We sell workshop tools by catalogue to small steel fabricators, who now cut plate with a hand torch and grind the edge afterwards.
They ask for a portable, motor-driven carriage that takes an oxy-fuel torch along a rail and cuts steel plate in straight lines.

1. We expect to sell 3,000 a year. The build cost, rail included, should stay under 300 euros.
2. It cuts plate 5 to 100 mm thick. Travel speed is stepless from 50 to 750 mm/min, in both directions.
3. One run is at least 1,200 mm long, and the cut wanders no more than 1 mm over it. The rail is no longer than 2,000 mm, to fit a van.
4. The cut can lie anywhere from 150 to 340 mm from the rail's centre line, on either side, and the carriage stands there unaided.
5. The operator can raise the torch tip 40 mm clear of the plate and set weld bevels up to 40 degrees either way.
6. With the power off the carriage stays where it is, yet it can be pushed back to the start by hand. It also runs on bare plate without the rail.
7. One person lifts it: carriage no more than 18 kg, rail no more than 15 kg. Without torch, torch support and hoses, the carriage covers no more than 520 x 260 mm.
8. Supply is 220 V, 50 Hz, at no more than 40 W. Metal parts are earthed. It works in iron dust and spatter, beside a fresh cut and a nozzle at 300 °C.
9. Gases are oxygen at 5 bar and propane at 0.5 bar. Our supply hoses are 8 mm bore and 15 mm outside, with M16 x 1.5 unions, left-hand for fuel. Gas passages hold 10 bar.
10. The machine survives 100 N on the nozzle tip along the rail, and 100 N sideways on a hose end at the machine, without breaking or leaking.

**Design reasoning**

## What the cut asks of the machine

The force is small and the speed is low. Rolling 17 kg takes about 167 N x 0.02 = 3 N. Dragging an assumed 1.5 kg of hose and cord at a friction of 0.5 takes 7 N. So about 10 N moves the carriage.

The harder case is balance. A torch 340 mm from the rail's middle hangs far outside the wheels, and 18 kg leaves little room for ballast. The arm must therefore be light. The cost aim allows one motor, for travel; the operator sets everything else by hand.

## Choices that shape the layout

| Question | Taken | Alternative, and why it loses |
|---|---|---|
| Drive on the rail | Wheels that grip by friction | A toothed rack adds 1.8 m of cut teeth to each set, for a pull of 10 N |
| Reduction | Two worm stages, 30 x 35 | A worm of 30:1 and one spur pair: with 12 teeth of module 1.25 its wheel has 420 teeth and is 525 mm across |
| Guiding | Left wheels guide, right wheels float | Two close grooves bind once the gauge is out by more than their 0.3 mm play |
| Torch arm | Steel tube, 28 outside, 20 bore | A solid bar adds 1.2 kg, mostly outside the wheels |
| Hand slides | Plain bores with brass vee keys | Ball guides cost more, need seals against grit and still need a brake |
| Balance | No fixed counterweight | With heat shields on both sides, 1 kg of ballast uses up the whole 18 kg |

## Rail and wheels

Two steel bars, 1,800 mm long, carry ridges 5 mm wide and 170 mm apart. Four welded ties make an open ladder of 12 kg. The 70 mm drive wheels roll on the shoulders beside the ridges, so the same wheels run on bare plate. Left grooves have 0.3 mm side play, right ones 2.4 mm. The rear casters lock straight on the rail and swivel off it.

## From 3,600 rpm to a crawl

The bought motor gives 24 W at 3,600 rpm. Divided by 1,050, on a 70 mm wheel, that is 754 mm/min. At 50 mm/min the motor turns at about 240 rpm.

- **Grip:** about 111 N rests on the drive wheels. At a friction of 0.2 they slip at 22 N, or 0.78 N m at the axle.
- **Motor:** at an assumed 30 % efficiency, 24 W x 0.3 / 12.6 mm/s is 570 N. Force does not size the motor.
- **Holding:** the worms' lead angles are about 4 degrees, below the 5.7 degrees that a friction of 0.1 at rest can hold, so they lock themselves and no brake is needed.
- **Clutch:** locked worms would also stop the operator's hand, so the last worm wheel is loose on the axle. A sprung sleeve with 72 face teeth couples it. The spring gives 37 N, and with 30 degree flanks at 17.5 mm radius the teeth hold 37 / tan 30 x 0.0175 = 1.1 N m. They hold until the wheels slip, and that slip limits the load on the bronze teeth to 0.78 N m / 21.9 mm = 36 N.

The axle runs in two 6002 bearings, the upright worm shaft in two 608. Lip seals close the greased case round the axle. The motor lies along the rail, which keeps the body narrow.

## Reaching out without tipping

A post carries a clamped holder, which swivels to put the torch on either side. The tube slides through the holder, and the torch block slides on the tube. Together they place the torch up to 384 mm from the rail's middle.

At full reach, 2.5 kg hangs 342 mm outside the holder. The tube bends about 0.1 mm, allowing for its rack and keyway. Each pinion has 16 teeth of module 1, so one turn moves a slide 50 mm.

Socket screws pinch the bevel joint and the torch clamp. Wing screws would reach 37 and 32 mm toward the body, and meet the heat shields, 118 mm out, at 155 and 150 mm. A 5 mm key is packed with the machine; the clamp's screw is turned with the torch slid out from the body.

The height column is 18 mm steel. A 67 N spring presses a vee key into it. At a friction of 0.15 the two flanks drag with 2 x 0.15 x 67 = 20 N, and the bore's far wall adds 10 N. The hanging weight is at most 25 N. The margin is thin, so a wing screw locks the column for long cuts.

A 100 N knock on the tip puts 12.5 N m on the column's 12 mm spigot, or 74 MPa. Even tripled at the sharp shoulder that is 221 MPa, and normalised C45 yields at about 305.

## Gas and flame

A forged distributor splits oxygen between preheat and cutting valves; propane has its own. Check valves sit in both inlets. Fuel unions are left-handed and notched. Three 12 mm hoses lead to the torch.

Head, tubes and cap are brazed and leak-tested in the open. A vented barrel then slides over and is screwed to both ends, so the nozzle nut's torque bypasses the thin tubes. One nut holds the nozzle, so it can be changed to suit the plate. The one drawn has a 1.8 mm cutting bore, for thick plate; smaller ones for thin plate are still to be drawn.

## Keeping dust and heat from the mains parts

A bulkhead and a silicone seal under the motor divide the body, but for a gap of about 1 mm over the motor, which needs a seal too. Behind them are the panel, the wiring and a thyristor board that regulates the armature voltage. The steel bottom cover carries the board and keeps spatter off it. The loom is tied to a bar, and panel, body, bottom cover and motor frame are earthed. Two spaced steel sheets shield each side, since the cut can lie on either.

## Materials and processes at 3,000 a year

| Pieces | Material | Process, and what it asks |
|---|---|---|
| Body, gear case, lid, handwheels | Aluminium A380 | Die-cast; even walls and draft, bores cut afterwards |
| Bar holder, torch block, bevel eye, torch clamp | Aluminium A356 | Gravity die-cast; thicker sections, slits sawn |
| Rail | Steel S235 | Bar milled, ties sawn, welded in a jig |
| Axle, drive wheels, worm shaft, sleeve | Steel C45 | Turned; bearing seats ground |
| Motor worm | Steel 16MnCr5 | Turned, case-hardened |
| Worm wheels | Phosphor bronze | Turned, hobbed |
| Post | Steel C45 | Forged with its flange, turned |
| Cross bar; column | S235 tube; C45 bar | Keyway milled, rack cut, ground |
| Covers, shields, caster forks | Steel DC01 | Laser-cut; forks folded |
| Distributor | Brass CW617N | Hot-forged, drilled |
| Torch head, valve bodies, unions | Brass C360 | Turned |
| Nozzle | Copper | Turned |
| Valve knobs | PA6-GF30 | Injection-moulded |

Bearings, lip seals, motor, switches, check valves, hose and fasteners are bought.

## Putting it together, and getting back in

Worm shaft, fork, sleeve and worm wheel go into the open case from above. The axle passes through the last two from the side, followed by bearings, seals and wheels. The closed drive hangs from the body's roof on four M6 screws. To take it out later, the bottom cover and the post's plate come off first, since that plate covers two of the screws. In assembly the wired panel follows the drive, then the bottom cover with its board. Post, arm and torch follow, and the hoses last, free of oil.

## Check against the brief

| Need | Verdict |
|---|---|
| 1. Under 300 euros | Not costed. One motor, plain slides, friction drive and die-castings serve it |
| 2. 5 to 100 mm plate | To be tested by cutting, with the smaller nozzles too |
| 2. 50 to 750 mm/min | 754 at rated motor speed, with a switch to reverse; both ends to be trimmed and tested |
| 3. Run and rail | Met: 1,407 mm on 1,800 mm |
| 3. Within 1 mm | To be tested. Play in the guiding grooves, the axle's end float and the caster's side play can add up to 0.8 mm at the torch, which leaves little for the welded rail's straightness. Shims must first take up most of the axle's 0.3 mm and the caster's 1 mm; the grooves alone give 0.3 mm |
| 4. 150 to 340 mm, either side | Met on either side: 147 to 384 mm. At about 146 mm the bevel joint meets the heat shield: 118 + 28 mm |
| 4. Stands unaided | Missed, and to be tested once mended. It should stand, but at full reach an estimated 9 N more on the torch block tips it. A counterweight, carried separately, must be hung opposite the torch; its mass is to be worked out, and must also hold against 100 N on the low hose anchor: 40 mm above the rail that is 4 N m, against a reserve of 9 N x 0.3 m = 3 N m |
| 5. Tip 40 mm clear | Met on the rail: 45 mm. On bare plate the carriage stands 14 mm lower, which would leave 31 mm; there the torch is clamped 10 mm higher in its ring, and 31 + 10 = 41 mm meets it too |
| 5. 40 degree bevels | The joint gives 45 degrees, but missed near both ends of the reach: at 40 degrees, with the tip 10 mm above the plate, the jet lands 65 + 8 = 73 mm aside of the pivot, so it cuts no nearer than 220 mm when it leans outward (further out still where the torch's top meets the body or the shield), and no further than 311 mm when it leans inward. The near end needs a pivot inside the body, and the far end 29 mm more reach, which the balance can ill spare; will the buyer shift the rail for both instead? |
| 6. Holds, pushes back, runs on plate | Met: worms, clutch, and 7 mm under the gear case on bare plate |
| 7. Mass | Rail met: 12 kg. Carriage to be weighed, with its hose anchor too: about 17 kg |
| 7. Footprint | Met: about 468 x 244 mm |
| 8. 40 W, earthing, heat, dust | To be tested. Panel, body, motor frame and the bottom cover, which carries the mains board, have earth wires; other metal parts rely on contact through their screws |
| 9. Unions; 10 bar | Unions met; leak test to be done |
| 10. 100 N on the tip | To be tested. Column 74 MPa; a free carriage slides along first. If it is held at full reach, the swivel sees 38 N m and its clamp holds an estimated 15, so the arm turns and must be reset |
| 10. 100 N on a hose | To be tested: the valve riser's brazed foot is 12 mm thick and sees 9.2 N m / 167 mm³ = 55 MPa, where 9.9 mm would see 99 MPa; its 9.9 mm top sees 5.6 N m / 93 mm³ = 60 MPa. Missed on a free carriage, which tips first: the supply hoses need an anchor low on the body. Its place, and the slack that the swivel needs, are to be worked out |

There are four other weak spots. The rail has no end stops, so the carriage can run off, and the operator must switch off in time. Each end needs one; up to 207 mm of the run can be spared. What the worm shaft and its bearing seats bear when the motor drives the wheels against a stop is to be worked out first. Long trailing hoses can make the wheels slip, once more than (22 - 3) / 0.5 = 38 N of hose and cord drags along; how long they may be, or what carries them, is to be worked out. The cutting oxygen hose hangs down the left side. At mid reach it clears the shield's hot edge by about 7 mm, but with the torch close in its slack can lie on the shield. How to hold it off is to be worked out; until then long heavy cuts close in belong on the right. The hand slides are unsealed and need wiping; if they still jam in the dust test, they must get felt wipers.

The rail's end stops, the counterweight, the anchor of the supply hoses, a holder for the cutting oxygen hose, the smaller nozzles, the shims and the seal over the motor are not in the model that follows. We cannot release it until they all are, the cost is worked out, every test named above is passed and the buyer has answered on the bevels.

design.py (build123d, millimetres) builds the pieces and their assembly, and ends with product, the parts list, where each made piece names the folder of its shop programs. Its other words: bodies: what moves as one, the first standing still; joins: how the copies of a body hold; joints: a tree, each at 0 in the pose drawn; stops: copies that meet at the end of a range; loops: pins that close a linkage; couples: gears, screws, belts and cables; followers: pushed along until they touch; springs: their two ends; cables: drawn only; order: each copy with the way it comes from, and how far; show: about six seconds of the product at work; along: threaded on before the wire is fixed; yearly: how many are made in a year; spec: the ratings, loads, sizes and flows of such a product; drives: what moves each axis; tools: tool points with their payload; harnesses: wires and cables with their ends, holds and runs, cut to length. Part 1 of 4:

FILE: design.py
"""The origin lies on the plate under the middle of the drive axle."""
from collections import namedtuple
from functools import cache
from math import acos, atan, copysign, cos, degrees, pi, radians, sin, tan

from build123d import *


RIGHT, LEFT, BACK, FRONT, UP, DOWN = (1, 0, 0), (-1, 0, 0), (0, 1, 0), (0, -1, 0), (0, 0, 1), (0, 0, -1)
PITCH = {3: 0.5, 4: 0.7, 5: 0.8, 6: 1, 8: 1.25, 10: 1.5}
PRESSURE_ANGLE = 20
DRAFT = 1.5
FLANK = 30  # of vee keys, their keyways and the clutch's teeth

Drilling = namedtuple("Drilling", "at along d depth tap tap_depth pitch sink reamed", defaults=(0, 0, 0, 0, False))
Thread = namedtuple("Thread", "d pitch start end")
Groove = namedtuple("Groove", "d start end")
Gear = namedtuple("Gear", "module teeth backlash helix", defaults=(0,))
Worm = namedtuple("Worm", "module d length")


def tapped(at, along, size, length, pitch=None):
    """A tapped hole, drilled three pitches deeper than its thread."""
    pitch = pitch or PITCH[size]
    return Drilling(at, along, round(size - pitch + 0.01, 1), length + 3 * pitch, size, length, pitch)


def reamed(at, along, d, depth):
    return Drilling(at, along, d, depth, reamed=True)


def pin_seat(at, along, d, depth):
    """A hole reamed under size, so that an m6 pin of d is a press fit."""
    return reamed(at, along, d - (0.02 if d <= 3 else 0.03), depth)


def worm_blank(worm):
    """The turned outline of a worm, chamfered at both ends as a lead-in."""
    end_d, tip_d, half = worm.d - worm.module, worm.d + 2 * worm.module, worm.length / 2
    return [(end_d, -half), (tip_d, 1.5 * worm.module - half), (tip_d, half - 1.5 * worm.module), (end_d, half)]


def point(frame, x=0, y=0, z=0):
    return tuple((frame * Pos(x, y, z)).position)


def way(frame, local=UP):
    return tuple(Vector(point(frame, *local)) - frame.position)


def pair(corners):
    """An outline that is symmetric about x = 0, from its right half."""
    return [*corners, *[(-x, *rest) for x, *rest in reversed(corners)]]


# Turned profiles are lists of (diameter, z); outlines are lists of (x, y) or (x, y, corner radius).

# ---- Rail
RAIL_LENGTH, RAIL_Y, GAUGE = 1800, -50, 170
RAIL_W, RAIL_H, RIDGE_W, RIDGE_H, RIDGE_CHAMFER = 25, 14, 5, 6, 1.5
TIE_W, TIE_H, TIE_LENGTH = 30, 10, GAUGE - RAIL_W
TIES, TIE_PITCH = 4, 580

# ---- Drive train
WHEEL_D, WHEEL_W, WHEEL_GROOVE_DEPTH, GROOVE_MOUTH = 70, 14, RIDGE_H + 1, 1
GROOVE_WIDTHS = (RIDGE_W + 2.4, RIDGE_W + 0.3)  # the right wheels float over the gauge's tolerance; the left ones guide
AXLE_Z = RAIL_H + WHEEL_D / 2
FAST_WORM, SLOW_WORM = Worm(0.8, 12, 16), Worm(1.25, 16.25, 24)
FAST_GEAR = Gear(FAST_WORM.module, 30, 0.12, degrees(atan(FAST_WORM.module / FAST_WORM.d)))
SLOW_GEAR = Gear(SLOW_WORM.module, 35, 0.15, degrees(atan(SLOW_WORM.module / SLOW_WORM.d)))
SHAFT_X = (FAST_WORM.d + FAST_GEAR.module * FAST_GEAR.teeth) / 2
SHAFT_Y = (SLOW_WORM.d + SLOW_GEAR.module * SLOW_GEAR.teeth) / 2
MOTOR_Y, MOTOR_Z, MOTOR_D, MOTOR_LENGTH, MOTOR_FLANGE, MOTOR_SPIGOT, MOTOR_SHAFT = 57, 27, 55, 112, 5, 22, 6
MOTOR_SCREWS = [(x, z) for x in (-34, 34) for z in (-9, 9)]
MOTOR_TABS, MOTOR_EARTH_HOLE = (-7, 7), tapped((0, -10, -MOTOR_LENGTH), UP, 4, 8)
MOTOR_WATTS, MOTOR_RPM, EFFICIENCY = 24, 3600, 0.3
AXLE_BEARING, SHAFT_BEARING, SEAL = (15, 32, 9), (8, 22, 7), (20, 32, 7)  # 6002, 608 and a DIN 3760 lip seal
BEARING_X, LOW_BEARING_Z, TOP_BEARING_Z = 53, -25, 40
AXLE_SEAT, SHAFT_SEAT, END_FLOAT = 15.005, 8.006, 0.3  # seats ground to k5; each shaft floats between the floors of its two H7 bores
HUB_X, HUB_LENGTH, WHEEL_BORE = BEARING_X + AXLE_BEARING[2], 20, 12
AXLE_HALF, COLLAR_X, SLOW_HUB_X, SPACER_X = 96, -48, 4, 28.2
AXLE_END = [(AXLE_SEAT, 61), (14, 61.5), (11.98, 61.5), (11.98, 80.5), (11, 81), (10, 81), (10, 95), (8, AXLE_HALF)]
AXLE = [*[(d, -z) for d, z in reversed(AXLE_END)], (AXLE_SEAT, -BEARING_X), (20, -BEARING_X), (20, -51), (25, -51), (25, COLLAR_X),
        (19.92, COLLAR_X), (19.92, SLOW_HUB_X - 0.4), (19.2, SLOW_HUB_X), (16.95, SLOW_HUB_X), (16.95, SPACER_X), (AXLE_SEAT, SPACER_X), *AXLE_END]
AXLE_THREADS = [Thread(10, 1.5, side * AXLE_HALF, side * 83.5) for side in (1, -1)]
AXLE_RELIEFS = [Groove(7.8, 81, 83.5), Groove(7.8, -83.5, -81)]
WHEEL_KEY, CLUTCH_KEY = (4, 10), (6, 20)  # DIN 6885 A: width, length
WHEEL_KEY_X, CLUTCH_KEY_X, WHEEL_KEY_FLOOR, CLUTCH_KEY_FLOOR = 74.5, -16, 3.5, 6.5
KEY_SEATS = [(WHEEL_KEY, -WHEEL_KEY_X, WHEEL_KEY_FLOOR), (CLUTCH_KEY, CLUTCH_KEY_X, CLUTCH_KEY_FLOOR), (WHEEL_KEY, WHEEL_KEY_X, WHEEL_KEY_FLOOR)]
WHEEL_KEYWAY, SLEEVE_KEYWAY = (4, 7.8), (6.1, 12.8)  # width, reach from the axis
RIM_MID = GAUGE / 2 - HUB_X
RIM_IN, RIM_OUT = RIM_MID - WHEEL_W / 2, RIM_MID + WHEEL_W / 2
WHEEL = [(19, 0), (SEAL[0], 1.5), (SEAL[0], RIM_IN - 2), (24, RIM_IN), (WHEEL_D - 1, RIM_IN), (WHEEL_D, RIM_IN + 0.5), (WHEEL_D, RIM_OUT - 0.5), (WHEEL_D - 1, RIM_OUT)]
WHEEL_INSIDE = [(13, 0), (WHEEL_BORE, 0.5), (WHEEL_BORE, HUB_LENGTH), (40, HUB_LENGTH), (46, RIM_OUT)]
WHEEL_GROOVE, GUIDE_WHEEL_GROOVE = [Groove(WHEEL_D - 2 * WHEEL_GROOVE_DEPTH, RIM_MID - w / 2, RIM_MID + w / 2) for w in GROOVE_WIDTHS]
AXLE_SPACER = (20, 15.1, BEARING_X - SPACER_X)  # outside, bore, length
SLOW_FACE, FAST_FACE = 12, 8
SLOW_TIP, FAST_TIP = [gear.module * (gear.teeth + 2) for gear in (SLOW_GEAR, FAST_GEAR)]
# The clutch's pointed face teeth seat without play every 3 mm of rail. CROWN_X is their pitch plane, and their roots slope toward the axis
CROWN_OUT, CROWN_IN, CROWN_TEETH, CROWN_X, CROWN_TIP, CROWN_RELIEF = 38, 32, 72, 2, 0.55, 0.02
SLOW_CROWN, SLOW_HUB = CROWN_X - SHAFT_X, SLOW_HUB_X - SHAFT_X
SLOW_WHEEL = [(CROWN_OUT, SLOW_CROWN - CROWN_TIP), (CROWN_OUT, -SLOW_FACE / 2), (SLOW_TIP, -SLOW_FACE / 2), (SLOW_TIP, SLOW_FACE / 2), (24, SLOW_FACE / 2), (24, 10)]
SLOW_WHEEL_INSIDE = [(CROWN_IN, SLOW_CROWN - CROWN_TIP), (CROWN_IN, SLOW_HUB), (17.8, SLOW_HUB), (17, SLOW_HUB + 0.4), (17, 10)]
FAST_WHEEL = [(FAST_TIP, -FAST_FACE / 2), (FAST_TIP, FAST_FACE / 2), (16, FAST_FACE / 2), (16, 11.5), (15, 12)]
FAST_WHEEL_INSIDE = [(11, -FAST_FACE / 2), (10, 0.5 - FAST_FACE / 2), (10, 12)]
WHEEL_PIN_Z, WORM_PIN_Z, WORM_PIN_D = 8, -13, 2
FAST_WHEEL_HOLE = Drilling((8, 0, WHEEL_PIN_Z), LEFT, 3, 18)
SLOW_WORM_TIP, FAST_WORM_TIP = [worm.d + 2 * worm.module for worm in (SLOW_WORM, FAST_WORM)]
WORM_SHAFT = [(7, LOW_BEARING_Z), (SHAFT_SEAT, LOW_BEARING_Z + 0.5), (SHAFT_SEAT, -18), (11, -18), (11, -SLOW_WORM.length / 2),
              *worm_blank(SLOW_WORM), (12.5, SLOW_WORM.length / 2), (12.5, MOTOR_Z - FAST_FACE / 2), (9.98, MOTOR_Z - FAST_FACE / 2),
              (9.98, TOP_BEARING_Z), (SHAFT_SEAT, TOP_BEARING_Z), (SHAFT_SEAT, 46.5), (7, 47)]
WORM_SHAFT_HOLE = Drilling((0, 5, MOTOR_Z + WHEEL_PIN_Z), FRONT, 3, 12)
MOTOR_WORM = [(9.8, -17), (9.8, -FAST_WORM.length / 2), *worm_blank(FAST_WORM)]
MOTOR_WORM_INSIDE = [(6.8, -17), (MOTOR_SHAFT, -16.6), (MOTOR_SHAFT, FAST_WORM.length / 2)]
MOTOR_WORM_HOLE = Drilling((4.9, 0, WORM_PIN_Z), LEFT, WORM_PIN_D, 12)

SLEEVE_X, SLEEVE_BORE, SLEEVE_TRAVEL = -28, 20, 3.6
SLEEVE = [(CROWN_OUT - 1, SLEEVE_X), (CROWN_OUT, SLEEVE_X + 0.5), (CROWN_OUT, CROWN_X + CROWN_TIP)]
SLEEVE_INSIDE = [(21, SLEEVE_X), (SLEEVE_BORE, SLEEVE_X + 0.5), (SLEEVE_BORE, 0), (CROWN_IN, 0), (CROWN_IN, CROWN_X + CROWN_TIP)]
SLEEVE_GROOVE = Groove(30, -26.2, -15)  # the fork stands free of the seated sleeve, however the arm lies on its flats
SPRING_D, SPRING_WIRE, SPRING_COILS, SPRING_FREE, SPRING_FITTED = 25, 2, 3.5, 30, SLEEVE_X - COLLAR_X  # 37 N: the teeth hold 1.1 N m, and the wheels slip at 0.8
FORK_X, FORK_Y, FORK_FLAT, FORK_FLAT_HALF, LEVER_T, ARM_Z, ARM_FLATS = -28, 38, 4, 12.5, 3, 51.2, 6
FORK = [(-4, -22, 2), (24, -22, 4), (30, -12, 3), (44, -12, 2), (44, 12, 2), (30, 12, 3), (24, 22, 4), (-4, 22, 2),
        (-4, 15.4, 1), (21, 15.4, 6), (21, -15.4, 6), (-4, -15.4, 1)]
FORK_SCREWS_Z = (-6, 6)
FORK_FOOT_Z, PIVOT_D = -15, 8
FORK_SHAFT = [(7, -22), (7.95, -21.5), (7.95, FORK_FOOT_Z), (12, FORK_FOOT_Z), (12, 39.8), (7.95, 39.8), (7.95, 53.8), (6, 53.8), (6, 63.8), (4.6, 64.5)]
FORK_SHAFT_THREAD, FORK_SHAFT_RELIEF = Thread(6, 1, 64.5, 55.4), Groove(4.6, 53.8, 55.4)
FORK_SHAFT_HOLES = [tapped((FORK_FLAT, 0, z), LEFT, 4, 12) for z in FORK_SCREWS_Z]
CLUTCH_Y, CRANK_R, CRANK_PIN, CLUTCH_SWING = 131, 6, 5, 190  # the crank stops past its dead centre
ARM_REACH, ARM_END_HALF = CLUTCH_Y - FORK_Y, 6
ARM = [(-9, -9, 6), (9, -9, 6), (9, 20, 20), (ARM_END_HALF - CRANK_R, 70, 20), (ARM_END_HALF - CRANK_R, ARM_REACH + 13, 5),
       (-ARM_END_HALF - CRANK_R, ARM_REACH + 13, 5), (-ARM_END_HALF - CRANK_R, 70, 20), (-9, 20, 20)]
ARM_SLOT = (2 * CRANK_R + CRANK_PIN + 1, CRANK_PIN + 0.2)
CRANK_Z = 104
CRANK = [(24, 0), (24, 6), (9.95, 6), (9.95, 35.5), (9, 36)]
CRANK_PIN_IN = 3.5
CRANK_HOLE, CRANK_FLAT = pin_seat((-CRANK_R, 0, 0), UP, CRANK_PIN, CRANK_PIN_IN + 0.1), (4, 24)  # the flat: from the axis, from z
CLUTCH_PLATE, CLUTCH_PLATE_T, CLUTCH_SCREW_X, PEG_R, PEG_D = (84, 46), 3, 33, 14, 3
CLUTCH_KNOB = [(36, 0), (36, 4), (34, 6), (25, 8), (17, 39), (14, 42)]
CLUTCH_LEVER_Z, CLUTCH_SET_Z = 32, 12
CLUTCH_KNOB_HOLES = [reamed((0, 0, 0), UP, 10, 20), pin_seat((-PEG_R, 0, 0), UP, PEG_D, 5.3), pin_seat((9.5, 0, CLUTCH_LEVER_Z), LEFT, 6, 13),
                     tapped((12, 0, CLUTCH_SET_Z), LEFT, 5, 9)]

# ---- Gear case and lid
CASE_BOTTOM, CASE_TOP, CASE_WALL, CASE_DRAFT, CASE_EDGE = -28, 45, 3.5, 1, 7
CASE_PLAN = pair([(71.5, -32, 10), (71.5, 58.5, 10)])
CASE_ROOM = pair([(68, -28.5, 6.5), (68, 53, 6.5)])
DRIVE_SCREWS = [(x, y) for x in (-58, 58) for y in (-42, 68)]
LID_SCREWS, LID_DOWELS = [(x, y) for x in (-76, 76) for y in (-5, 45)], [(-76, 12), (76, 28)]
CASE_FLANGE = pair([(47, -32.5, 3), (50, -50, 7), (66, -50, 7), (72, -24, 10), (72, -14, 3), (82, -11, 4), (82, 51, 4), (72, 54, 3), (66, 76, 7), (50, 76, 7), (46, 56.5, 3)])
CASE_FLANGE_T, GASKET_T, GASKET_SQUEEZE, LID_T = 7, 0.5, 0.1, 4
CASE_BOSS_D, CASE_BOSS_X, CASE_LIP_D, SEAT_BOSS_D, SEAT_RELIEF_D, PIVOT_BOSS_D = 41, 50, 28, 28, 17, 15
MOTOR_PAD = 84
CASE_FRONT = pair([(63, -33.5, 2), (63, -20)])  # the raised panel between the corners
POCKET_X, CASE_POCKETS = 59.5, [(-18.5, -13, 7, 14.5), (-16, 16, 6, 8.5), (13, 18.5, 7, 14.5)]  # under the bearings: from y, to y, half width, depth
LID_Z, SEAT_FLOOR_X = CASE_TOP + GASKET_T - GASKET_SQUEEZE, BEARING_X - END_FLOAT / 2
LID_BOSS_LOW, LID_BOSS_TOP, LID_SEAT = TOP_BEARING_Z - LID_Z, 5.5, SHAFT_BEARING[2] + END_FLOAT
CASE_TOP_HOLES = [*[tapped((x, y, CASE_TOP), DOWN, 6, 9) for x, y in DRIVE_SCREWS], *[tapped((x, y, CASE_TOP), DOWN, 4, 9) for x, y in LID_SCREWS],
                  *[pin_seat((x, y, CASE_TOP), DOWN, 4, 9) for x, y in LID_DOWELS], reamed((FORK_X, FORK_Y, FORK_FOOT_Z), DOWN, PIVOT_D, 8.5)]
CASE_MOTOR_HOLES = [tapped((x, MOTOR_Y, MOTOR_Z + z), FRONT, 4, 12) for x, z in MOTOR_SCREWS]  # open to the grease: their screws take sealant
LID_HOLES = [*[Drilling((x, y, 0), UP, 6.6, 6) for x, y in DRIVE_SCREWS], *[Drilling((x, y, 0), UP, 4.5, 6) for x, y in LID_SCREWS],
             *[reamed((x, y, 0), UP, 4.03, 6) for x, y in LID_DOWELS]]
LID_PIVOT = reamed((FORK_X, FORK_Y, LID_BOSS_LOW), UP, PIVOT_D, 13)

# ---- Body: each swell is a plan, a side view and an edge radius
BODY_HALF, SKIRT_Z, ROOF_Z, WALL, BODY_DRAFT = 103, 42, 120, 4, 2
SLOPE_Y, SLOPE, TAIL_Z, LIP_Z = 160, 7.5, 58, 99
DECK = (pair([(79, -82), (83, -28, 100), (95, 40, 100), (95, 318)]),
        [(-90, 110), (-5, ROOF_Z, 60), (SLOPE_Y, ROOF_Z, 100), (295, ROOF_Z - 135 * tan(radians(SLOPE)), 25), (335, 78)], 6)
PLINTH = pair([(77, -26, 3), (77, 10)])  # carries the saddle plate over the falling nose
WINGS = (pair([(BODY_HALF, -38), (BODY_HALF, 326)]), [(-45, 102), (0, 112, 80), (SLOPE_Y, 112, 100), (335, 89)], 10)
LEDGE = (pair([(84, 296), (84, 368)]), [(280, 82), (380, 76)], 8)
TOWERS = [([(x0, 290), (x1, 290), (x1, 371, 13), (x0, 371)], [(280, 90), (380, 86)], 9) for x0, x1 in ((66, 98), (-66, -98))]
UNDERSIDE = [(-110, LIP_Z), (-72, LIP_Z), (-46, 67), (-28, 67), (18, SKIRT_Z), (327, SKIRT_Z), (330, TAIL_Z), (400, TAIL_Z)]
FINGERS, FINGER_PITCH, FINGER_R, FINGER_DEPTH = 4, 24, 22, 3
PAD_Z = AXLE_Z + LID_Z + LID_T
WELL_D, WELL_Z = 17, PAD_Z + 8
BULKHEAD_Y, NOTCH_R = 160.5, MOTOR_D / 2 + 1  # the bulkhead shuts the mains parts off from sparks and dust
RIBS = [(15, 108), (98, 108), (BULKHEAD_Y, SKIRT_Z), (323, SKIRT_Z)]  # y and lower edge; the last is the rear wall
NOTCH = pair([(NOTCH_R + 1, SKIRT_Z - 2), (NOTCH_R - 0.7, AXLE_Z + MOTOR_Z + NOTCH_R, NOTCH_R - 0.5)])
DUST_SEAL, DUST_SEAL_T, DUST_SEAL_Y = pair([(40, SKIRT_Z), (40, AXLE_Z + MOTOR_Z, 3)]), 5, BULKHEAD_Y + 2.6  # closes the notch under the motor
LOOM_BAR, LOOM_BAR_T, LOOM_Y, LOOM_Z, LOOM_SCREW_X = (190, 10), 2, 223, 52, 89
SADDLE_SCREWS = [(x, y) for x in (-52, 52) for y in (-6, 36)]
COVER_SCREWS = [(x, y) for x in (-99.3, 99.3) for y in (120, 280)]
EARTH_BOSS, RING_LUG_T = (-78, 215, 90), 0.8  # its face is masked from the paint
CLUTCH_BOSS_Z = CRANK_Z + 6
CASTER_Y, CASTER_LOCK_Z, CASTER_LOCK_Y = 358, 70, 370
PANEL_SIZE, PANEL_T, WINDOW = (150, 110), 2, (128, 88)
PANEL = Pos(0, SLOPE_Y, ROOF_Z) * Rot(-SLOPE, 0, 0) * Pos(0, 67, 0)
PANEL_SCREWS = [(x, y) for x in (-69, 69) for y in (-49, 49)]
SHIELDS = [Pos(0, 120, SKIRT_Z) * Rot(0, 0, angle) * Pos(BODY_HALF, 0, 0) * Rot(0, -BODY_DRAFT, 0) * Pos(0, 0, 43) * Plane.YZ.location
           for angle in (0, 180)]  # right and left, each with its z outward
SHIELD_OUTLINE = [(-135, -37, 4), (135, -45, 4), (135, 18, 10), (-135, 38, 14)]
SHIELD_T, SHIELD_SPACER, SHIELD_SCREWS = 3, (14, 6.6, 5), (-62, 62)
BODY_TOP_HOLES = [*[Drilling((x, y, WELL_Z), DOWN, 6.6, 10) for x, y in DRIVE_SCREWS], *[tapped((x, y, ROOF_Z), DOWN, 6, 14) for x, y in SADDLE_SCREWS],
                  *[tapped((FORK_X + side * CLUTCH_SCREW_X, CLUTCH_Y, ROOF_Z), DOWN, 4, 6) for side in (-1, 1)], reamed((FORK_X, CLUTCH_Y, ROOF_Z), DOWN, 10, 12)]
BODY_UNDER_HOLES = [*[tapped((x, y, SKIRT_Z), UP, 4, 9) for x, y in COVER_SCREWS], *[tapped((side * LOOM_SCREW_X, LOOM_Y, LOOM_Z), UP, 4, 9) for side in (-1, 1)],
                    *[reamed((side * GAUGE / 2, CASTER_Y, TAIL_Z), UP, 12, 22) for side in (-1, 1)]]
BODY_SIDE_HOLES = [tapped(EARTH_BOSS, UP, 4, 9), *[tapped(point(PANEL, x, y), way(PANEL, DOWN), 4, 11) for x, y in PANEL_SCREWS],
                   *[tapped(point(frame, x), way(frame, DOWN), 6, 16) for frame in SHIELDS for x in SHIELD_SCREWS],
                   *[tapped((side * GAUGE / 2, CASTER_LOCK_Y, CASTER_LOCK_Z), FRONT, 5, 11) for side in (-1, 1)]]
COVER, COVER_T = pair([(BODY_HALF, 62, 6), (BODY_HALF, 326, 10)]), 3  # keeps spatter and the plate's heat off the board
COVER_EARTH = (-85, 180)  # the cover carries the mains board, so it has an earth stud of its own

# ---- Casters
CASTER_D, CASTER_TRAIL, CASTER_T, CASTER_BEND_R, CASTER_GAP, CASTER_BORE = 36, 12, 2, 2, WHEEL_W + 1, 8
CASTER_WEB_Z = TAIL_Z - 3
CASTER_DROP = CASTER_WEB_Z - RAIL_H - CASTER_D / 2
CASTER_HALF = CASTER_GAP / 2 + CASTER_T
CASTER_CHEEK = [(11, 0), (-14, 0), (-14, -7), (-21, -20, 8), (-19, -CASTER_DROP - 7.5, 7), (-5, -CASTER_DROP - 7.5, 7), (11, -7)]
CASTER_PIN = [(7.9, -CASTER_T), (7.9, 0), (18, 0), (18, 3), (11.95, 3), (11.95, 22), (10, 23)]
CASTER_PIN_GROOVE = Groove(9, CASTER_LOCK_Z - CASTER_WEB_Z - 2.75, CASTER_LOCK_Z - CASTER_WEB_Z + 2.75)
CASTER_WHEEL = [(CASTER_D - 1, -WHEEL_W / 2), (CASTER_D, 0.5 - WHEEL_W / 2), (CASTER_D, WHEEL_W / 2 - 0.5), (CASTER_D - 1, WHEEL_W / 2)]
CASTER_GROOVE, GUIDE_CASTER_GROOVE = [Groove(CASTER_D - 2 * WHEEL_GROOVE_DEPTH, -w / 2, w / 2) for w in GROOVE_WIDTHS]

# ---- Panel parts (x, y, hole) and the speed board
LAMP, REVERSER, DIAL, POWER, FUSE, SOCKET = (50, -30, 12), (45, 16, 12), (6, 0, 10), (-25, -26, 12), (-50, -26, 12), (-46, 22, 16)
EARTH_STUD = (-16, 33)
BUSH_FLAT = 0.8  # each bush has a flat, and sits in a D-shaped hole
DIAL_TICKS, DIAL_SWEEP, DIAL_RADII = 11, 270, (19, 23)
LUG_Z, LUG_PITCH, LUG_ROW, TOGGLE_PIVOT, TOGGLE_THROW, PLUG_TOP = -26, 9, 4.5, 5, 15, 44
BOARD_SIZE, BOARD_T, BOARD_Y, STANDOFF_H = (170, 60), 1.6, 286, 10
BOARD_SCREWS = [(x, y) for x in (-80, 80) for y in (-25, 25)]
BOARD_Z = SKIRT_Z - COVER_T + STANDOFF_H

# ---- Post and cross bar
SADDLE, SADDLE_T = pair([(75, -19, 4), (75, 92, 4)]), 6
POST_Y, POST_Z, POST_D, FLANGE_D, FLANGE_T = 37, ROOF_Z + SADDLE_T, 30, 76, 10
POST = [(FLANGE_D, 0), (FLANGE_D, FLANGE_T - 3), (FLANGE_D - 6, FLANGE_T), (POST_D - 0.05, FLANGE_T), (POST_D - 0.05, 76), (POST_D - 2, 77)]
POST_SCREWS = [(x, y) for x in (-20, 20) for y in (-20, 20)]  # from below
POST_HOLES = [tapped((x, y, 0), UP, 6, 12) for x, y in POST_SCREWS]
SADDLE_HOLES = [*[Drilling((x, y, SADDLE_T), DOWN, 6.6, 8, sink=13.5) for x, y in SADDLE_SCREWS],
                *[Drilling((x, POST_Y + y, 0), UP, 6.6, 8, sink=13.5) for x, y in POST_SCREWS]]
BAR_Y, BAR_Z, BAR_D, BAR_BORE, BAR_RIGHT = -10, 187, 28, 20, 140
BAR_LEFT = -360
LEAN_ANGLE = 35
LEAN = Rot(LEAN_ANGLE, 0, 0)  # its y points from the bar to a pinion, its z along the pinion
PINION_GEAR, PINION_FACE, PINION_BORE = Gear(1, 16, 0.12), 14, 18
PINION_R, RACK_PITCH = PINION_GEAR.module * PINION_GEAR.teeth / 2, pi * PINION_GEAR.module
BAR_RACK, BAR_GAPS = BAR_D / 2 - PINION_GEAR.module, range(-109, 40)
PINION_OFFSET, PINION_FLOOR, PINION_TOP, HOUSING_D, KEEPER_Z, KEEPER_SEAT = BAR_RACK + PINION_R, -8, 36, 28, 27, 13.4
PINION = [(17.95, -PINION_FACE / 2), (17.95, PINION_FACE / 2), (12, PINION_FACE / 2), (12, 18), (17.95, 18), (17.95, PINION_TOP + 0.5),
          (9.97, PINION_TOP + 0.5), (9.97, 46), (9, 46.5)]
PINION_GROOVE, PINION_FLAT = Groove(14, KEEPER_Z - 2.1, KEEPER_Z + 2.1), (4, 38)
KEYWAY_W, KEYWAY_FLOOR, KEYWAY_ENDS = 6, 11.8, (-338, 103)  # a vee keyway, this wide at its floor
KEY_LIFT = 0.2  # a vee key bears on both flanks, and stays this far off the floor
GIB_SLOT_W, GIB_H, GIB_SCREWS, LOCK_X = 8, 5, (-14, 14), 28
GIB_W, GIB_NOSE = GIB_SLOT_W - 0.02, KEYWAY_FLOOR + KEY_LIFT
KEYWAY_CENTRES = (KEYWAY_ENDS[0] + GIB_W / 2, KEYWAY_ENDS[1] - GIB_W / 2)
HOLDER_GIB, BLOCK_GIB = 66, 48
GIB_BACK, GIB_PAD, GIB_PAD_W = GIB_NOSE + GIB_H, 23, 20
SLEEVE_D, HOLDER_HALF, BLOCK_HALF, BLOCK_X = 42, 42, 26, -198
HANDWHEEL_Z, HANDWHEEL_D, HANDWHEEL_PARTING, HANDWHEEL_FLUTES, SET_SCREW_Z = PINION_TOP + 0.5, 49, 17, 12, 5
HANDWHEEL = [(18, 0), (19, 14.5), (22, 16), (39, 16), (41, 15), (41.5, 11), (HANDWHEEL_D - 0.4, 11), (HANDWHEEL_D, HANDWHEEL_PARTING),
             (HANDWHEEL_D - 0.2, 18.7), (HANDWHEEL_D - 2, 19.5), (45, 19.5), (44, 19)]
HEIGHT_KNOB_D, HEIGHT_KNOB_FLUTES = 27, 6
HEIGHT_KNOB = [(HEIGHT_KNOB_D, 0), (HEIGHT_KNOB_D - 0.7, 13), (HEIGHT_KNOB_D - 3, 14.5)]
HUB_BORE = (10, 11)  # diameter, depth
HANDWHEEL_HOLE, HEIGHT_KNOB_HOLE = tapped((9.2, 0, SET_SCREW_Z), LEFT, 5, 7), tapped((13.4, 0, SET_SCREW_Z), LEFT, 5, 11)

# ---- Bar holder and torch block, from the bar's axis
HOLDER_POST, HOLDER_FOOT, HOLDER_CAP, HOLDER_TOP = POST_Y - BAR_Y, POST_Z + FLANGE_T - BAR_Z, 23, 30
PINCH_Y, PINCH_Z, PINCH_HALF, PINCH_D, SLIT_W, SLIT_TOP = HOLDER_POST + 23, -34, 16, 18, 1.5, -18
SAW_D, SLIT_END = 63, (PINCH_Y + 20, -31)
CROSS_SLIT_Y, LEVER_LENGTH = HOLDER_POST - 10, 63  # the cross slit frees two thirds of the collar
POST_KEEPER_Z, POST_KEEPER_SEAT = 8, 19.5
POST_GROOVE = Groove(26, BAR_Z + POST_KEEPER_Z - POST_Z - 2.2, BAR_Z + POST_KEEPER_Z - POST_Z + 2.2)
CAP_SCREWS = (-8, 8)  # inside the cap
KEEPER_HOLE = tapped(point(LEAN, KEEPER_SEAT, PINION_OFFSET, KEEPER_Z), LEFT, 4, 6.5)
POST_KEEPER_HOLE = tapped((POST_KEEPER_SEAT, HOLDER_POST, POST_KEEPER_Z), LEFT, 4, 6.5)
HOLDER_PINCH_HOLES = [Drilling((PINCH_HALF, PINCH_Y, PINCH_Z), LEFT, 8.5, PINCH_HALF), tapped((0, PINCH_Y, PINCH_Z), LEFT, 8, PINCH_HALF + 3)]
HOLDER_CAP_HOLES = [Drilling((x, HOLDER_POST, HOLDER_TOP), DOWN, 5.5, 9) for x in CAP_SCREWS]
GIB_HOLES = [tapped(point(LEAN, x, -GIB_PAD), way(LEAN, BACK), 4, 11) for x in GIB_SCREWS]
HOLDER_PAD_HOLES = [*GIB_HOLES, *[tapped(point(LEAN, x, -GIB_PAD), way(LEAN, BACK), 5, 11) for x in (-LOCK_X, LOCK_X)]]
BLOCK_PAD_HOLES = [*GIB_HOLES, tapped(point(LEAN, 0, -GIB_PAD), way(LEAN, BACK), 5, 11)]
COLUMN_D, COLUMN_OFFSET, GUIDE_D, GUIDE_ENDS, SPOT_D = 18, 42, 28, (-17, 35), 10
BLOCK_WEB, BLOCK_WEB_HALF = [(10, -13), (34, -13), (34, 10), (10, 10)], 8  # from the bar's sleeve to the column's guide
COLUMN_RACK = COLUMN_D / 2 - PINION_GEAR.module
LIFT_Y, LIFT_Z, LIFT = COLUMN_OFFSET + COLUMN_RACK + PINION_R, 3, 35
LIFT_KEEPER_HOLE = tapped((KEEPER_Z, LIFT_Y, LIFT_Z + KEEPER_SEAT), DOWN, 4, 6.5)
LIFT_LOCK_HOLE = tapped((-16, COLUMN_OFFSET, -8), RIGHT, 5, 9.5)
# A sprung vee key drags on the column with 30 N, so that the torch stays where its knob leaves it and cannot swing
DRAG_Z, DRAG_BORE, DRAG_KEY_LENGTH, DRAG_WAY_W, DRAG_WAY_FLOOR, DRAG_BOSS_D, DRAG_PLUG = -7, 8, 10, 3, 7, 15, (10, 8)
DRAG_KEY = [(DRAG_BORE - 0.03, 0), (DRAG_BORE - 0.03, DRAG_KEY_LENGTH)]
DRAG_SPRING_D, DRAG_WIRE, DRAG_COILS, DRAG_FREE, DRAG_FITTED = 7.8, 1.2, 4, 13.7, 10
DRAG_PLUG_HOLE = tapped((35, COLUMN_OFFSET, DRAG_Z), LEFT, DRAG_PLUG[0], 11)
DRAG_KEY_HOLE = reamed(DRAG_PLUG_HOLE.at, LEFT, DRAG_BORE, 29)

# ---- Column, bevel eye and torch clamp, from the bevel pivot
PIVOT_Z, EYE_D, EYE_ENDS, EYE_TOP, EYE_NECK_D, STUD_D = 111, 32, (-19, 15), 24, 25, 22
COLUMN_SPIGOT, EYE_SOCKET_Z = 12, 12.5
COLUMN = [(11, 13), (COLUMN_SPIGOT - 0.03, 13.5), (COLUMN_SPIGOT - 0.03, EYE_TOP), (COLUMN_D - 0.05, EYE_TOP), (COLUMN_D - 0.05, 199), (16, 200)]
COLUMN_MESH, COLUMN_GAPS = BAR_Z + LIFT_Z - PIVOT_Z, range(-14, 35)
COLUMN_SLOT_Z, COLUMN_SLOT_W, COLUMN_SLOT_FLOOR = BAR_Z + LIFT_LOCK_HOLE.at[2] - PIVOT_Z, 5.1, 6.5
DRAG_WAY = [BAR_Z + DRAG_Z - PIVOT_Z + side * (LIFT + DRAG_BORE / 2 + 1) for side in (-1, 1)]
END_SCREW_HOLE = tapped((0, -COLUMN_D / 2, 174), BACK, 4, 8)
EYE_PIN_Z, EYE_PINCH_X, EAR_D, EAR_HALF = 18.5, 21, 14, 9
COLUMN_PIN_HOLE, EYE_PIN_HOLE = Drilling((6, 0, EYE_PIN_Z), LEFT, 3, 14), Drilling((EYE_NECK_D / 2, 0, EYE_PIN_Z), LEFT, 3, 27)
EYE_PINCH_HOLES = [Drilling((EYE_PINCH_X, 0, -EAR_HALF), UP, 6.6, EAR_HALF), tapped((EYE_PINCH_X, 0, 0), UP, 6, EAR_HALF + 2.5)]
BEVEL, STOP_Y, STOP_SLOT_W, STOP_SLOT_Z = 45, -11.5, 8.8, -4.75  # the slot's floor stops the screw's head at the full bevel
TORCH_OFFSET, TORCH_D, RING_D, RING_ENDS = 38, 32, 42, (-43, -17)
STUD_LENGTH, STUD_HOLLOW, SCALE_D, SCALE_T = 32, (13, 11, 33), 38, 6
STUD = [(STUD_D - 1, -STUD_LENGTH), (STUD_D - 0.05, 0.5 - STUD_LENGTH), (STUD_D - 0.05, 0)]
CLAMP_ARM = [(1, -8), (1, -24, 4), (17, -41, 2), (21.5, -41), (21.5, -20), (10, -20, 3), (5.5, -8)]
CLAMP_PINCH = (TORCH_OFFSET + 23, sum(RING_ENDS) / 2)
CLAMP_EAR = 16  # lifts the screw's head clear of the ring
CLAMP_PINCH_HOLES = [Drilling((CLAMP_EAR, *CLAMP_PINCH), LEFT, 6.6, CLAMP_EAR), tapped((0, *CLAMP_PINCH), LEFT, 6, EAR_HALF + 2.5)]
STOP_HOLE = tapped((0, STOP_Y - EYE_ENDS[1], -STUD_D / 2), UP, 5, STUD_D + 2)
SCALE_TICKS, TICK_DEPTH, INDEX_R, INDEX_DEPTH = range(-BEVEL, BEVEL + 1, 5), 0.25, 10, 0.6

# ---- Torch, at its heights above the plate
# Head, tubes and cap are brazed in a jig that holds them by their screw holes, and leak-tested in the open.
# The vented barrel then slides on, and is screwed to cap and head: it carries the nozzle nut's torque past the tubes
TUBE_CIRCLE, TUBE_D, TUBE_BORE, TUBE_ENDS, BARREL_ENDS, BARREL_BORE = 10, 6, 4, (109, 150), (63, 152), 29
GAS_ANGLES = (210, 330, 90)  # preheat oxygen, cutting oxygen, fuel
GAS_PORTS = [Rot(0, 0, angle) * Pos(TUBE_CIRCLE, 0, 0) for angle in GAS_ANGLES]
SEAT_Z, SEAT_D, SEAT_TAPER = 75, 17, 2 * tan(radians(15))  # three-seat nozzle cone of 30 degrees
HEAD_ENDS, CAP_ENDS, NOZZLE_THREAD, HEAD_D, SEAT_H = (61, 115), (144, 163), (22, 1.5), BARREL_BORE - 0.05, 15
TORCH_HEAD = [(28, HEAD_ENDS[0]), (HEAD_D, HEAD_ENDS[0] + 1), (HEAD_D, HEAD_ENDS[1] - 0.5), (28, HEAD_ENDS[1])]
TORCH_HEAD_INSIDE = [(22, HEAD_ENDS[0]), (22, 74.5), (20.4, 74.5), (20.4, SEAT_Z), (SEAT_D, SEAT_Z), (SEAT_D - (SEAT_H + 0.4) * SEAT_TAPER, SEAT_Z + SEAT_H + 0.4),
                     (8, SEAT_Z + SEAT_H + 0.4), (8, 95), (0, 95)]
FUEL_GALLERY = (76.5, 78.5)
HEAD_GROOVES = [Groove(22.5, 72, 74.5), Groove(20.5, *FUEL_GALLERY), Groove(15.2, 83, 85.5)]  # thread relief, fuel, preheat oxygen
BARREL = [(TORCH_D - 1, BARREL_ENDS[0]), (TORCH_D - 0.05, BARREL_ENDS[0] + 1), (TORCH_D - 0.05, BARREL_ENDS[1])]
CAP_SCREW_Z, HEAD_SCREW_Z, VENT_Z, VENT_D = 147.5, 110, 120, 4
BARREL_SCREW_HOLES, BARREL_VENTS = [[Drilling(point(Rot(0, 0, angle), -BARREL[-1][0] / 2, 0, z), way(Rot(0, 0, angle), RIGHT), d, 3) for z in rows for angle in GAS_ANGLES]
                                    for rows, d in (([CAP_SCREW_Z, HEAD_SCREW_Z], 3.2), ([VENT_Z], VENT_D))]
CAP_SCREW_HOLES, HEAD_SCREW_HOLES = [[tapped(point(Rot(0, 0, angle), -HEAD_D / 2, 0, z), way(Rot(0, 0, angle), RIGHT), 3, 6) for angle in GAS_ANGLES]
                                     for z in (CAP_SCREW_Z, HEAD_SCREW_Z)]
TUBE_FLOAT = 0.5  # under the tubes, so that the jig sets the length
HEAD_SOCKETS = [Drilling(point(port, z=HEAD_ENDS[1]), DOWN, TUBE_D + 0.1, HEAD_ENDS[1] - TUBE_ENDS[0] + TUBE_FLOAT) for port in GAS_PORTS]
HEAD_PASSAGES = [Drilling(point(port, z=112), way(port * Rot(0, slant, 0), DOWN), d, depth)
                 for port, (slant, d, depth) in zip(GAS_PORTS, [(4, 3, 28), (24, 2.5, 20), (0, 3, 34.5)])]
TORCH_CAP = [(28, CAP_ENDS[0]), (HEAD_D, CAP_ENDS[0] + 0.5), (HEAD_D, BARREL_ENDS[1]), (TORCH_D, BARREL_ENDS[1]), (40, 156), (40, 162), (38.5, CAP_ENDS[1])]
SOCKET_D, SPIGOT_D, SPIGOT_LENGTH = 10, 9.9, 3.5  # of the brazed fittings
NIPPLE_SPREAD, PREHEAT_JET = 2, 1  # room for a spanner; the jet keeps the mixer's pressure under that of the fuel
CAP_TOP_HOLES = [*[Drilling(point(port, NIPPLE_SPREAD, 0, CAP_ENDS[1]), DOWN, SOCKET_D, SPIGOT_LENGTH) for port in GAS_PORTS],
                 *[Drilling(point(port, NIPPLE_SPREAD / 2, 0, CAP_ENDS[1]), DOWN, 5, 10) for port in GAS_PORTS[1:]],
                 *[Drilling(point(GAS_PORTS[0], z=CAP_ENDS[1]), DOWN, d, depth) for d, depth in ((TUBE_BORE, 5), (PREHEAT_JET, 10))]]
CAP_SOCKETS = [*[Drilling(point(port, z=CAP_ENDS[0]), UP, TUBE_D + 0.1, TUBE_ENDS[1] - CAP_ENDS[0]) for port in GAS_PORTS],
               *[Drilling(point(port, z=CAP_ENDS[0]), UP, TUBE_BORE, 9.5) for port in GAS_PORTS]]  # these keep the filler away from the jet
TIP_Z = 10
NOZZLE = [(9, TIP_Z), (13, 32), (13, 69), (19.5, 69), (19.5, 72)]
NOZZLE_INSIDE = [(7, TIP_Z), (7, 27), (10.5, 28), (10.5, 70.5), (13.5, 72)]
FLUTES, FLUTE_ENDS = Gear(0.5, 12, 0.05), (11, 18)
NOZZLE_CORE = [(6.95, FLUTE_ENDS[0]), (6.95, FLUTE_ENDS[1]), (4.5, FLUTE_ENDS[1]), (4.5, 29), (7, 29), (7, 72), (19.5, 72), (19.5, 74),
               (SEAT_D + SEAT_TAPER, 74), (SEAT_D - SEAT_H * SEAT_TAPER, SEAT_Z + SEAT_H)]
NOZZLE_CORE_INSIDE = [(1.8, FLUTE_ENDS[0]), (1.8, 32), (5, 33), (5, SEAT_Z + SEAT_H)]  # the cutting bore ends in a sharp, square edge
CORE_GROOVES = [Groove(12, *FUEL_GALLERY), Groove(7.4, 80, 88.5)]
# The mixing holes start in the shoulder of the oxygen gallery, outside the smallest seat, and take up the fuel as they pass its gallery
MIXING_HOLES = [Drilling(point(Rot(0, 0, angle), 5.75, 0, CORE_GROOVES[1].start), DOWN, 1.5, 8.2) for angle in range(0, 360, 60)]
NOZZLE_NUT_AF, NOZZLE_NUT_BORE = 22, 13.5
NOZZLE_NUT = [(21, 51), (26, 52.5), (26, 58), (22, 58), (22, 68), (20, 69)]
NOZZLE_NUT_THREAD, NOZZLE_NUT_RELIEF = Thread(*NOZZLE_THREAD, 69, 60.5), Groove(19.8, 58, 60.5)
HEAD_THREAD = Thread(*NOZZLE_THREAD, HEAD_ENDS[0], 72)

# ---- Hose unions: M12 x 1.25 on the short hoses, M16 x 1.5 at the inlets, each with a cone of 60 degrees
HOSE_D, SUPPLY_D, CORD_D = 12, 15, 7
NIPPLE = [(9.2, -SPIGOT_LENGTH), (SPIGOT_D, 0.4 - SPIGOT_LENGTH), (SPIGOT_D, 0), (14, 0), (14, 2.5), (12, 2.5), (12, 12.2), (10.4, 13)]
NIPPLE_INSIDE = [(4, -SPIGOT_LENGTH), (4, 8.67), (9, 13)]
NIPPLE_THREAD, NIPPLE_RELIEF, FUEL_NIPPLE_NOTCH = Thread(12, 1.25, 13, 4.5), Groove(10.2, 2.5, 4.5), Groove(13, 0.85, 1.65)
UnionNut = namedtuple("UnionNut", "af thread core depth length hole")
UNION_NUT = UnionNut(14, Thread(12, 1.25, 0, 12), 10.8, 14, 16, 7.2)
OXYGEN_NUT = UnionNut(19, Thread(16, 1.5, 0, 12.5), 14.5, 15, 17, 9.2)
FUEL_NOTCH, FUEL_UNION_NOTCH = Groove(20, 8, 9.1), Groove(14.8, 7.5, 8.6)  # every fuel union is left-handed, and its nut notched
TAIL_COLLAR = 6
HOSE_TAIL = [(5.54, -3), (9, 0), (9, 1), (10.5, 1), (10.5, TAIL_COLLAR), (7, TAIL_COLLAR), (7, 23.5), (6, 25)]
SUPPLY_TAIL = [(8.54, -3), (12, 0), (12, 1), (14.2, 1), (14.2, TAIL_COLLAR), (9, TAIL_COLLAR), (9, 29.5), (8, 31)]
HOSE_TAIL_BORE, SUPPLY_TAIL_BORE, FERRULE_Z = 4, 6, 9
HOSE_BARBS, SUPPLY_BARBS = [Groove(6.2, z, z + 2) for z in (12, 16, 20)], [Groove(8.2, z, z + 2) for z in (15, 20, 25)]

# ---- Distributor and needle valves
MANIFOLD_Z, MANIFOLD_H, MANIFOLD_FOOT, FORGE_DRAFT = BAR_Z + HOLDER_TOP, 29, 4, 4
MANIFOLD_PLAN = [(-23, -24.5, 8), (26, -24.5, 8), (26, 24.5, 8), (-23, 24.5, 8)]
MANIFOLD_FLANGE = pair([(31, -25, 8), (31, 29, 8)])
INLET_X, INLET_Z, GALLERY_Y, INLET_LENGTH, INLET_AF, INLET_SOCKET = 23, 16.5, 12, 20, 17, (14, 5)
INLET = [(13, -INLET_SOCKET[1]), (INLET_SOCKET[0] - 0.1, 0.5 - INLET_SOCKET[1]), (INLET_SOCKET[0] - 0.1, 0), (20, 0), (20, 7), (16, 7), (16, INLET_LENGTH - 1), (14, INLET_LENGTH)]
CHECK_VALVE, CHECK_VALVE_Z = (8, 5, 12), 2  # a cartridge, pressed into each inlet after brazing: outside, bore, length
CHECK_VALVE_SEAT = CHECK_VALVE[0] - 0.03
INLET_INSIDE = [(6, -INLET_SOCKET[1]), (6, CHECK_VALVE_Z - 1), (7.8, CHECK_VALVE_Z - 1), (7.8, CHECK_VALVE_Z), (CHECK_VALVE_SEAT, CHECK_VALVE_Z),
                (CHECK_VALVE_SEAT, INLET_LENGTH - 3.5), (12, INLET_LENGTH)]
INLET_THREAD, INLET_RELIEF, FUEL_INLET_NOTCH = Thread(16, 1.5, INLET_LENGTH, 10), Groove(13.8, 7, 10), Groove(18, 3, 4.1)
RISERS = [(-11, -GALLERY_Y, -35), (11, -GALLERY_Y, 12), (0, GALLERY_Y, 180)]  # x, y, and the spindle's turn from the front
RISER_FOOT = 12  # a hose that is pulled sideways bends the riser most at its foot
MANIFOLD_TOP_HOLES = [Drilling((x, y, MANIFOLD_H), DOWN, d, depth) for d, depth in ((RISER_FOOT + 0.1, 5.5), (5, 12)) for x, y, _ in RISERS]
MANIFOLD_INLET_HOLES = [Drilling((INLET_X, -GALLERY_Y, INLET_Z), LEFT, 6, 37), Drilling((INLET_X, GALLERY_Y, INLET_Z), LEFT, 6, 26)]
MANIFOLD_FOOT_HOLES = [tapped((x, 0, 0), UP, 5, 11) for x in CAP_SCREWS]
RISER_H, RISER_AF, RISER_BORE = 36, 14, 4
RISER = [(RISER_FOOT - 0.7, -5), (RISER_FOOT, -4.6), (RISER_FOOT, 0), (16.5, 0), (16.5, 14), (12, 15.5), (12, RISER_H), (SPIGOT_D, RISER_H),
         (SPIGOT_D, RISER_H + SPIGOT_LENGTH - 0.4), (9.2, RISER_H + SPIGOT_LENGTH)]
VALVE_D, VALVE_IN, VALVE_OUT, VALVE_NOSE = 18, -5, 4, 22
VALVE_BODY = [(13, -13.5), (VALVE_D, -11.5), (VALVE_D, 10), (15, 11.5), (12, 11.5), (12, 21.2), (10.4, VALVE_NOSE)]
VALVE_INSIDE = [(0, -8), (3, -7.1), (3, 0), (7, 0), (7, 9), (8, 9), (8, VALVE_NOSE)]
VALVE_NOSE_THREAD, VALVE_RELIEF, VALVE_THREAD = Thread(12, 1.25, VALVE_NOSE, 13.5), Groove(10.2, 11.5, 13.5), Thread(8, 1, VALVE_NOSE, 9)
VALVE_PORTS = [((0, -VALVE_D / 2, VALVE_IN), BACK), ((0, VALVE_D / 2, VALVE_OUT), FRONT)]
VALVE_PASSAGES = [Drilling(at, along, 3, VALVE_D / 2) for at, along in VALVE_PORTS]
VALVE_LIFT, KNOB_Z, STEM_D, STEM_FLATS = 1.5, 33, 6, 4.5
SPINDLE = [(1.5, 0.2), (5, 3.23), (5, 11.5), (8, 13), (8, VALVE_NOSE - VALVE_LIFT), (STEM_D, VALVE_NOSE - VALVE_LIFT), (STEM_D, 38), (4, 38), (4, 44.5), (3, 45)]
SPINDLE_THREADS, SPINDLE_RELIEF = [Thread(8, 1, 11.5, VALVE_NOSE - VALVE_LIFT), Thread(4, 0.7, 45, 39.1)], Groove(3, 38, 39.1)
# The packing is shut in by the gland nut's plain bore and a brass ring, which also stops the spindle when it is fully open
GLAND_NUT = UNION_NUT._replace(thread=Thread(12, 1.25, 0, 9.5), hole=STEM_D + 0.1)
GLAND_RING, PACKING = (GLAND_NUT.core - 0.1, GLAND_NUT.hole, 3), (GLAND_NUT.core, STEM_D, 3)
KNOB_HUB, KNOB_H, KNOB_RIBS = 6.5, 12, 8
VALVE_KNOB = [(25, 0), (24.4, KNOB_H - 0.6), (23.2, KNOB_H), (20.5, KNOB_H), (20, 3.5), (18, 2.5), (12, 2.5), (10.4, 3.3), (10, KNOB_HUB)]

# ---- Standard fasteners
CAP_HEADS = {4: (7, 4, 3), 5: (8.5, 5, 4), 6: (10, 6, 5)}  # head diameter, head height, key
WING_SIZES = {5: (26, 13)}  # DIN 316: span, height
PAN_HEADS = {3: (5.6, 2.4), 4: (8, 3.1), 6: (12, 4.6)}
LOCK_NUTS = {4: (7, 3.2, 5), 6: (10, 5.2, 7), 10: (16, 8.4, 11.4)}  # across flats, height of the hexagon, and in all
LOCK_WASHER = (7.6, 4.1, 0.9)  # DIN 127 B 4
WING_LENGTH = 12
BASE = (Align.CENTER, Align.CENTER, Align.MIN)


# ======== Sketches and features that many pieces share

def outline(corners, plane=Plane.XY, inset=0):
    """A polygon with rounded corners."""
    flat = [corner[:2] for corner in corners]
    clockwise = sum(a[0] * b[1] - a[1] * b[0] for a, b in zip(flat, flat[1:] + flat[:1])) < 0
    with BuildSketch(plane) as sketch:
        Polygon(*(flat[::-1] if clockwise else flat), align=None)
        for x, y, *radius in corners:
            if radius:
                fillet(sketch.vertices().sort_by_distance((x, y, 0))[0], radius[0])
        if inset:
            offset(amount=-inset, kind=Kind.INTERSECTION)
    return sketch.sketch


def half_section(outside, inside=None, plane=Plane.XY):
    """The half section of a round piece about the plane's normal; solid if it has no inside."""
    inside = inside or [(0, outside[0][1])]
    if inside[0][0] == 0:
        inside = [(0, outside[0][1]), *inside]
    if inside[-1][0] == 0:
        inside = [*inside, (0, outside[-1][1])]
    corners = list(dict.fromkeys((d / 2, z) for d, z in [*outside, *reversed(inside)]))
    return outline(corners, Plane(plane.origin, plane.x_dir, -plane.y_dir))


def turn(outside, inside=None, at=(0, 0, 0), along=UP, mode=Mode.ADD):
    """Revolves a profile about a line."""
    revolve(half_section(outside, inside, Plane(at, z_dir=along)), Axis(at, along), mode=mode)


def straight(d, start, end):
    return [(d, start), (d, end)]


def through(d, profile):
    return straight(d, profile[0][1], profile[-1][1])


def tapered(d, length, draft=DRAFT):
    """A cast boss that is d across at its free end, and widens toward its root."""
    return [(d, 0), (d + 2 * length * tan(radians(draft)), length)]


def crowned(d, start, end, flat=()):
    """A cast barrel that lies in the parting: its ends slope for draft, but for those that are faced."""
    low, high = [0 if z in flat else d / 2 * tan(radians(3)) for z in (start, end)]
    return [(0, start), (d - 2, start + low), (d, start + low + 1), (d, end - high - 1), (d - 2, end - high), (0, end)]


def cut_grooves(*grooves, inside=False):
    for groove in grooves:
        if inside:
            turn(straight(*groove), mode=Mode.SUBTRACT)
        else:
            turn(straight(groove.d + 30, groove.start, groove.end), straight(*groove), mode=Mode.SUBTRACT)

def drill(*holes):
    """Drilled holes with their points; threads are plain, at the major diameter."""
    cuts = []
    for hole in holes:
        if hole.tap:
            mouth = [(hole.tap, -0.5), (hole.tap, hole.tap_depth), (hole.d, hole.tap_depth)]
        elif hole.sink:
            mouth = [(hole.sink, 0), (hole.d, (hole.sink - hole.d) / 2)]
        else:
            mouth = [(hole.d, -0.5)]
        section = half_section([*mouth, (hole.d, hole.depth), (0, hole.depth + 0.3 * hole.d)], plane=Plane(hole.at, z_dir=hole.along))
        cuts.append(Solid.revolve(section.face(), 360, Axis(hole.at, hole.along)))
    add(cuts, mode=Mode.SUBTRACT)


def bore(at, along, d, depth, lead_in=0.5):
    """A flat-bottomed bore with a lead-in."""
    mouth = [(d + 2 * lead_in + 2, -1), (d, lead_in)] if lead_in else [(d, -1)]
    turn([*mouth, (d, depth)], at=at, along=along, mode=Mode.SUBTRACT)


def spot_face(hole, d=SPOT_D):
    turn(straight(d, -8, 0), at=hole.at, along=hole.along, mode=Mode.SUBTRACT)


def cut_box(xs, ys, zs):
    with Locations(tuple(sum(span) / 2 for span in (xs, ys, zs))):
        Box(*(abs(b - a) for a, b in (xs, ys, zs)), mode=Mode.SUBTRACT)


def drafted(corners, root, tip, angle, inset=0):
    """A prism between two heights that narrows from its root toward its tip."""
    with BuildPart() as prism:
        extrude(outline(corners, Plane.XY.offset(root), inset), tip - root)
        draft(prism.faces().filter_by(Axis.Z, reverse=True), Plane((0, 0, root), z_dir=(0, 0, tip - root)), angle)
    return prism.part


def hexagon(af, z=0):
    with BuildSketch(Plane.XY.offset(z)) as sketch:
        RegularPolygon(af / 2, 6, major_radius=False)
    return sketch.sketch


def tooth_gap(gear):
    """One gap of an involute gear, on +x."""
    pitch_r, angle = gear.module * gear.teeth / 2, radians(PRESSURE_ANGLE)
    base_r, root_r, out_r = pitch_r * cos(angle), pitch_r - 1.25 * gear.module, pitch_r + 1.25 * gear.module

    def flank(r, side):
        roll = acos(min(base_r / r, 1))
        half = pi / (2 * gear.teeth) + gear.backlash / (2 * pitch_r) - (tan(angle) - angle) + (tan(roll) - roll)
        return r * cos(half), side * r * sin(half)

    start = max(base_r, root_r + 0.1)
    with BuildSketch() as gap:
        with BuildLine():
            for side in (-1, 1):
                Line(flank(root_r, side), flank(start, side))
                ThreePointArc(flank(start, side), flank(pitch_r + 0.2 * gear.module, side), flank(out_r, side))
            for r in (root_r, out_r):
                Line(flank(r, -1), flank(r, 1))
        make_face()
    return gap.face()


def cut_teeth(gear, start, end):
    """Spur or helical teeth; at z = 0 a tooth stands on +x."""
    twist = degrees(2 * tan(radians(gear.helix)) / (gear.module * gear.teeth))
    low, rise = start - 0.5, (0, 0, end - start + 1)
    gap = Solid.extrude_linear_with_rotation(tooth_gap(gear), (0, 0, 0), rise, twist * rise[2]) if twist else Solid.extrude(tooth_gap(gear), rise)
    with Locations((0, 0, low)), PolarLocations(0, gear.teeth, 180 / gear.teeth + twist * low):
        add(gap, mode=Mode.SUBTRACT)


def rack_gap(module, pitch_line, middle=0):
    """One gap of a rack or worm, as (height, place along it)."""
    slope = tan(radians(PRESSURE_ANGLE))
    return [(pitch_line + h * module, middle + side * module * (pi / 4 + h * slope)) for h, side in ((-1.25, -1), (1.2, -1), (1.2, 1), (-1.25, 1))]


def cut_rack(pitch_line, gaps, zero=0):
    """Teeth on the +y side of a bar that lies along z."""
    faces = [outline(rack_gap(PINION_GEAR.module, pitch_line, zero + k * RACK_PITCH), Plane.YZ).face() for k in gaps]
    extrude(faces, BAR_D / 2, both=True, mode=Mode.SUBTRACT)


def cut_worm(worm):
    """A right-hand single-start thread whose gap lies on +x at z = 0."""
    lead = pi * worm.module
    one_turn = Solid.sweep(outline(rack_gap(worm.module, worm.d / 2), Plane.XZ).face(), Edge.make_helix(lead, lead, worm.d / 2), is_frenet=True)
    turns = int(worm.length / 2 / lead) + 1
    for k in range(-turns, turns):
        add(Pos(0, 0, k * lead) * one_turn, mode=Mode.SUBTRACT, clean=False)


def crown_root(r):
    """How far the root of a clutch tooth lies behind the pitch plane, at a radius."""
    return r * tan(radians(90 / CROWN_TEETH)) / tan(radians(FLANK)) + CROWN_RELIEF


def cut_crown(z, side, first):
    """The clutch's teeth about the pitch plane z, on a face that looks to that side; first: the angle of the first gap."""
    inner, outer, height = CROWN_IN / 2 - 0.5, CROWN_OUT / 2 + 0.5, 3 * CROWN_TIP
    root, half = z - side * crown_root(inner), height * tan(radians(FLANK))
    vee = outline([(0, root), (half, root + side * height), (-half, root + side * height)], Plane.YZ.offset(inner))
    with PolarLocations(0, CROWN_TEETH, first):
        add(Solid.extrude(vee.face(), (outer - inner, 0, -side * (crown_root(outer) - crown_root(inner)))), mode=Mode.SUBTRACT)


def vee_way(floor, width, ends, height):
    """The room of a vee keyway that rises from the plane of its floor; ends: the centres of its round ends, along the plane's y."""
    with BuildPart() as room:
        with BuildSketch(floor), Locations((0, sum(ends) / 2)):
            SlotCenterToCenter(ends[1] - ends[0], width, rotation=90)
        extrude(amount=height)
        draft(room.faces() - room.faces().filter_by(floor), floor, -FLANK)
    return room.part


def cut_rail_groove(groove, d):
    """A wheel's groove, with a lead-in at its mouth."""
    low, high = groove.start - GROOVE_MOUTH - 0.5, groove.end + GROOVE_MOUTH + 0.5
    throat = d - 2 * GROOVE_MOUTH
    turn(straight(d + 2, low, high), [(d + 1, low), (throat, groove.start), *straight(*groove), (throat, groove.end), (d + 1, high)], mode=Mode.SUBTRACT)


def cut_bush_flat(d, start, end):
    cut_box((-d / 2, d / 2), (d / 2 - BUSH_FLAT, d), (start, end))
